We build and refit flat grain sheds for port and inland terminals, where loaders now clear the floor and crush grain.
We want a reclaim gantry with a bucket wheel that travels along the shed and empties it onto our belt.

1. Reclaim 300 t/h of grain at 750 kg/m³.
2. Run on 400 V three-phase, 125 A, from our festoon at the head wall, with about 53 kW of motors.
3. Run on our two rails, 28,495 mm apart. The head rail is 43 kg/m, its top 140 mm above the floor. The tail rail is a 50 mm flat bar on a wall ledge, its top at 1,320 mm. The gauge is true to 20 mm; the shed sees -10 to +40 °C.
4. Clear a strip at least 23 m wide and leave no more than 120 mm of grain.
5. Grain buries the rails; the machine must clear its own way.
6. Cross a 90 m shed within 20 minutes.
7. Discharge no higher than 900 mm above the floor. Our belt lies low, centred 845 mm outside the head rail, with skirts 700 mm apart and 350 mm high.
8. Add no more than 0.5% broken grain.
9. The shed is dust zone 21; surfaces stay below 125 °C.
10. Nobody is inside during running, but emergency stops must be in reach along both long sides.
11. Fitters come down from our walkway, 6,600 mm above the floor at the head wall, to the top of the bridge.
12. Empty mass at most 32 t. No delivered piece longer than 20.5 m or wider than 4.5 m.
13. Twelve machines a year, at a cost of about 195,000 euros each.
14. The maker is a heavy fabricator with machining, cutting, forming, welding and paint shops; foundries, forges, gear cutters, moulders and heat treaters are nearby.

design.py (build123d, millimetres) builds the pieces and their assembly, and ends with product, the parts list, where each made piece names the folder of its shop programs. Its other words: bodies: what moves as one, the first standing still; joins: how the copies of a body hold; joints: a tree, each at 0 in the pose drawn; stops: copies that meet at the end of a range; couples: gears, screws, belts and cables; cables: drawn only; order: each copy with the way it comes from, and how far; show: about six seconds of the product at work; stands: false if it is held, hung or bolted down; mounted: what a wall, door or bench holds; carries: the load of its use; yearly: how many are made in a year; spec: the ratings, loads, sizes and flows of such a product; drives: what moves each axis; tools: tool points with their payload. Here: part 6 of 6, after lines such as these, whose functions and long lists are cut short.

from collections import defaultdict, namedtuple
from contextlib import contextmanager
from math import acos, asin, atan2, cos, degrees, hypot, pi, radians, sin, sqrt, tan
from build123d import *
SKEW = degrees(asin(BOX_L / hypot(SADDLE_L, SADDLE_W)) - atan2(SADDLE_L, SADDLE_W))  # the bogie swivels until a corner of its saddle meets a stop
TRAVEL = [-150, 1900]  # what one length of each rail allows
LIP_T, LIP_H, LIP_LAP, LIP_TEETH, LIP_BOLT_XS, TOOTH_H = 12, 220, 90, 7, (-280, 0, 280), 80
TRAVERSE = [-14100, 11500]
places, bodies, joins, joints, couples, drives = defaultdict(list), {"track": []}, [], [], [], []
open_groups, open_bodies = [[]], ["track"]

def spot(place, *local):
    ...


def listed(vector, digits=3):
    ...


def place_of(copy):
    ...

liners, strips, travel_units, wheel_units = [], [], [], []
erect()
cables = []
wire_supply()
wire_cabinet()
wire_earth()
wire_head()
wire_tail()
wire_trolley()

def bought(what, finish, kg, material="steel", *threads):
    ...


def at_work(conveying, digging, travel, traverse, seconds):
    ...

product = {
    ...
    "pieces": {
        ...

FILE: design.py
        "Terminal block": bought("distribution block with branch fuses, 400 V 160 A", "grey plastic", 1, "PC V0"),
        "Power supply": bought("power supply 400 V to 24 V 10 A", "grey plastic", 1, "aluminium"),
        "Control breaker": bought("circuit breaker 400 V 4 A, two poles", "grey plastic", 0.25, "PC V0"),
        "Thermistor relay": bought("thermistor trip relay for Ex motors, ten channels, 24 V", "grey plastic", 0.3, "PC V0"),
        "Safety relay": bought("two-channel safety relay 24 V", "yellow plastic", 0.3, "PC V0"),
        "Controller": bought("PLC 24 V with encoder, PT100 and fieldbus modules", "dark grey plastic", 1, "PC V0"),
        "Soft starter": bought("soft starter 400 V 22 kW 45 A", "dark grey plastic", 3, "PC V0"),
        "Wheel inverter": bought("frequency inverter 400 V 22 kW 45 A with brake output and STO", "dark grey plastic", 8, "PC V0"),
        "Axis inverter": bought("frequency inverter 400 V 4 kW 9 A with brake output and STO", "dark grey plastic", 2.5, "PC V0"),
        "Sweeper starter": bought("reversing motor starter 400 V 3 kW 7 A with overload relay set to 5 A", "dark grey plastic", 1, "PC V0"),
    },
    "bodies": bodies,
    # weld: MAG fillets and butts, whose beads are not drawn
    "joins": joins,
    "joints": joints,
    # The limit switches stop bridge and trolley before their buffers meet the stops; one pair is named for each end
    "stops": [
        *({"joint": "travel", "at": at, "between": [f"Buffer-{k + 1}", f"Head track stop-{k + 1}"]} for k, at in enumerate(TRAVEL)),
        *({"joint": "traverse", "at": at, "between": [f"Buffer-{k + 5}", f"Trolley stop-{k + 1}"]} for k, at in enumerate(TRAVERSE)),
        *({"joint": "skew", "at": at, "between": ["Bogie saddle-1", f"Skew stop-{k + 1}"]} for k, at in enumerate((SKEW, -SKEW))),
    ],
    "couples": couples,
    "drives": [
        # Travel has a gearmotor at each end, kept in step by the axle encoders. One is named, with its own rating;
        # the grip of the two driven wheels limits the whole bridge to about 27 kN
        {"joint": "travel", "by": travel_units[0], "rated": 20000, "peak": 36000, "speed": 100, "brake": True},
        # The wheel has two gearmotors. One is named, and the rating is that of both together; the inverter is set to cap them at 20 kN m
        {"joint": "wheel", "by": wheel_units[0], "rated": 21000, "peak": 34000, "speed": 43, "brake": True},
        *drives,
    ],
    "tools": [{"on": "Bucket lip-1", "at": listed(spot(place_of("Bucket lip-1"), 0, LIP_H, 0)), "payload_kg": 135}],
    # Rails
    #   400 V three-phase, 125 A (113 A installed): festoon > Supply inlet > 30 mm cable > Isolator > both Safety contactors > Terminal block
    #   24 V, 10 A: Isolator > Control breaker > Power supply > Safety relay, Thermistor relay, Controller, encoders, sensors and beacon
    #   earth: Supply inlet > Earth bar > door and girder; a core of each cable > motors and junction boxes; Junction box-2 > trolley
    # Motors; over cores of each motor's hybrid cable its brake is fed by the inverter's brake output, its encoder is read,
    # and its thermistors reach their own channel of the Thermistor relay
    #   conveyor, 18.5 kW, 36 A: Soft starter-1, 24 mm cable
    #   wheel, 2 x 9.2 kW, 38 A: Wheel inverter-1, 22 mm cable in the energy chain, Junction box-2, two of 18 mm
    #   traverse, 3 kW, 6.5 A: Axis inverter-1, 14 mm cable in the energy chain, Junction box-2
    #   travel, 2 x 2.2 kW, 5 A each: Axis inverter-3 (head); Axis inverter-2, 14 mm cable in tray and duct, Junction box-3 (tail)
    #   sweepers, 4 x 2.2 kW, 5 A each: Sweeper starter-1 and -2, duct, Junction box-3 (tail); Sweeper starter-3 and -4, 12 mm cables (head)
    #   Cabinet cooler, 2 A: Terminal block, 8 mm cable
    # Signals reach the Controller over one multicore from each junction box, and the box over 5 or 6 mm leads
    #   Junction box-1: head axle encoder, head travel limit switches, chute level sensor, head bearing probes
    #   Junction box-2: trolley axle encoder, traverse limit switches, pile sensor, rotation sensor, beacon
    #   Junction box-3: tail axle encoder, tail travel limit switches, skew sensor, tail shaft encoder, tail bearing probes, pull-cord switches
    #   Junction box-4: the stop button on the head's other side, by way of Junction box-1
    # The stop buttons, and the pull cords under both low chords, lie in series on the Safety relay, which opens both contactors; the brakes then close
    # The wheel and sweepers are open: the shed's door interlock, in the same circuit, is not drawn
    "cables": cables,
    "order": open_groups[0],
    "show": [
        at_work(1, 0, 0, 0, 0.5), at_work(2, 1, 0, 0, 0.5), at_work(5, 4, 0, 9000, 1.5), at_work(8, 7, 1400, 9000, 1.5), at_work(14, 13, 1400, -9000, 3),
    ],
    "carries": [{"on": [copy for copy in bodies["bridge"] if "liner-" in copy], "newtons": 38000}],  # the grain in the trough at 300 t/h
    "stands": False,
    "mounted": ["Head rail-1", "Tail rail-1"],
    "spec": {"grams": 28_000_000, "volts": 400, "watts": 53000},
}
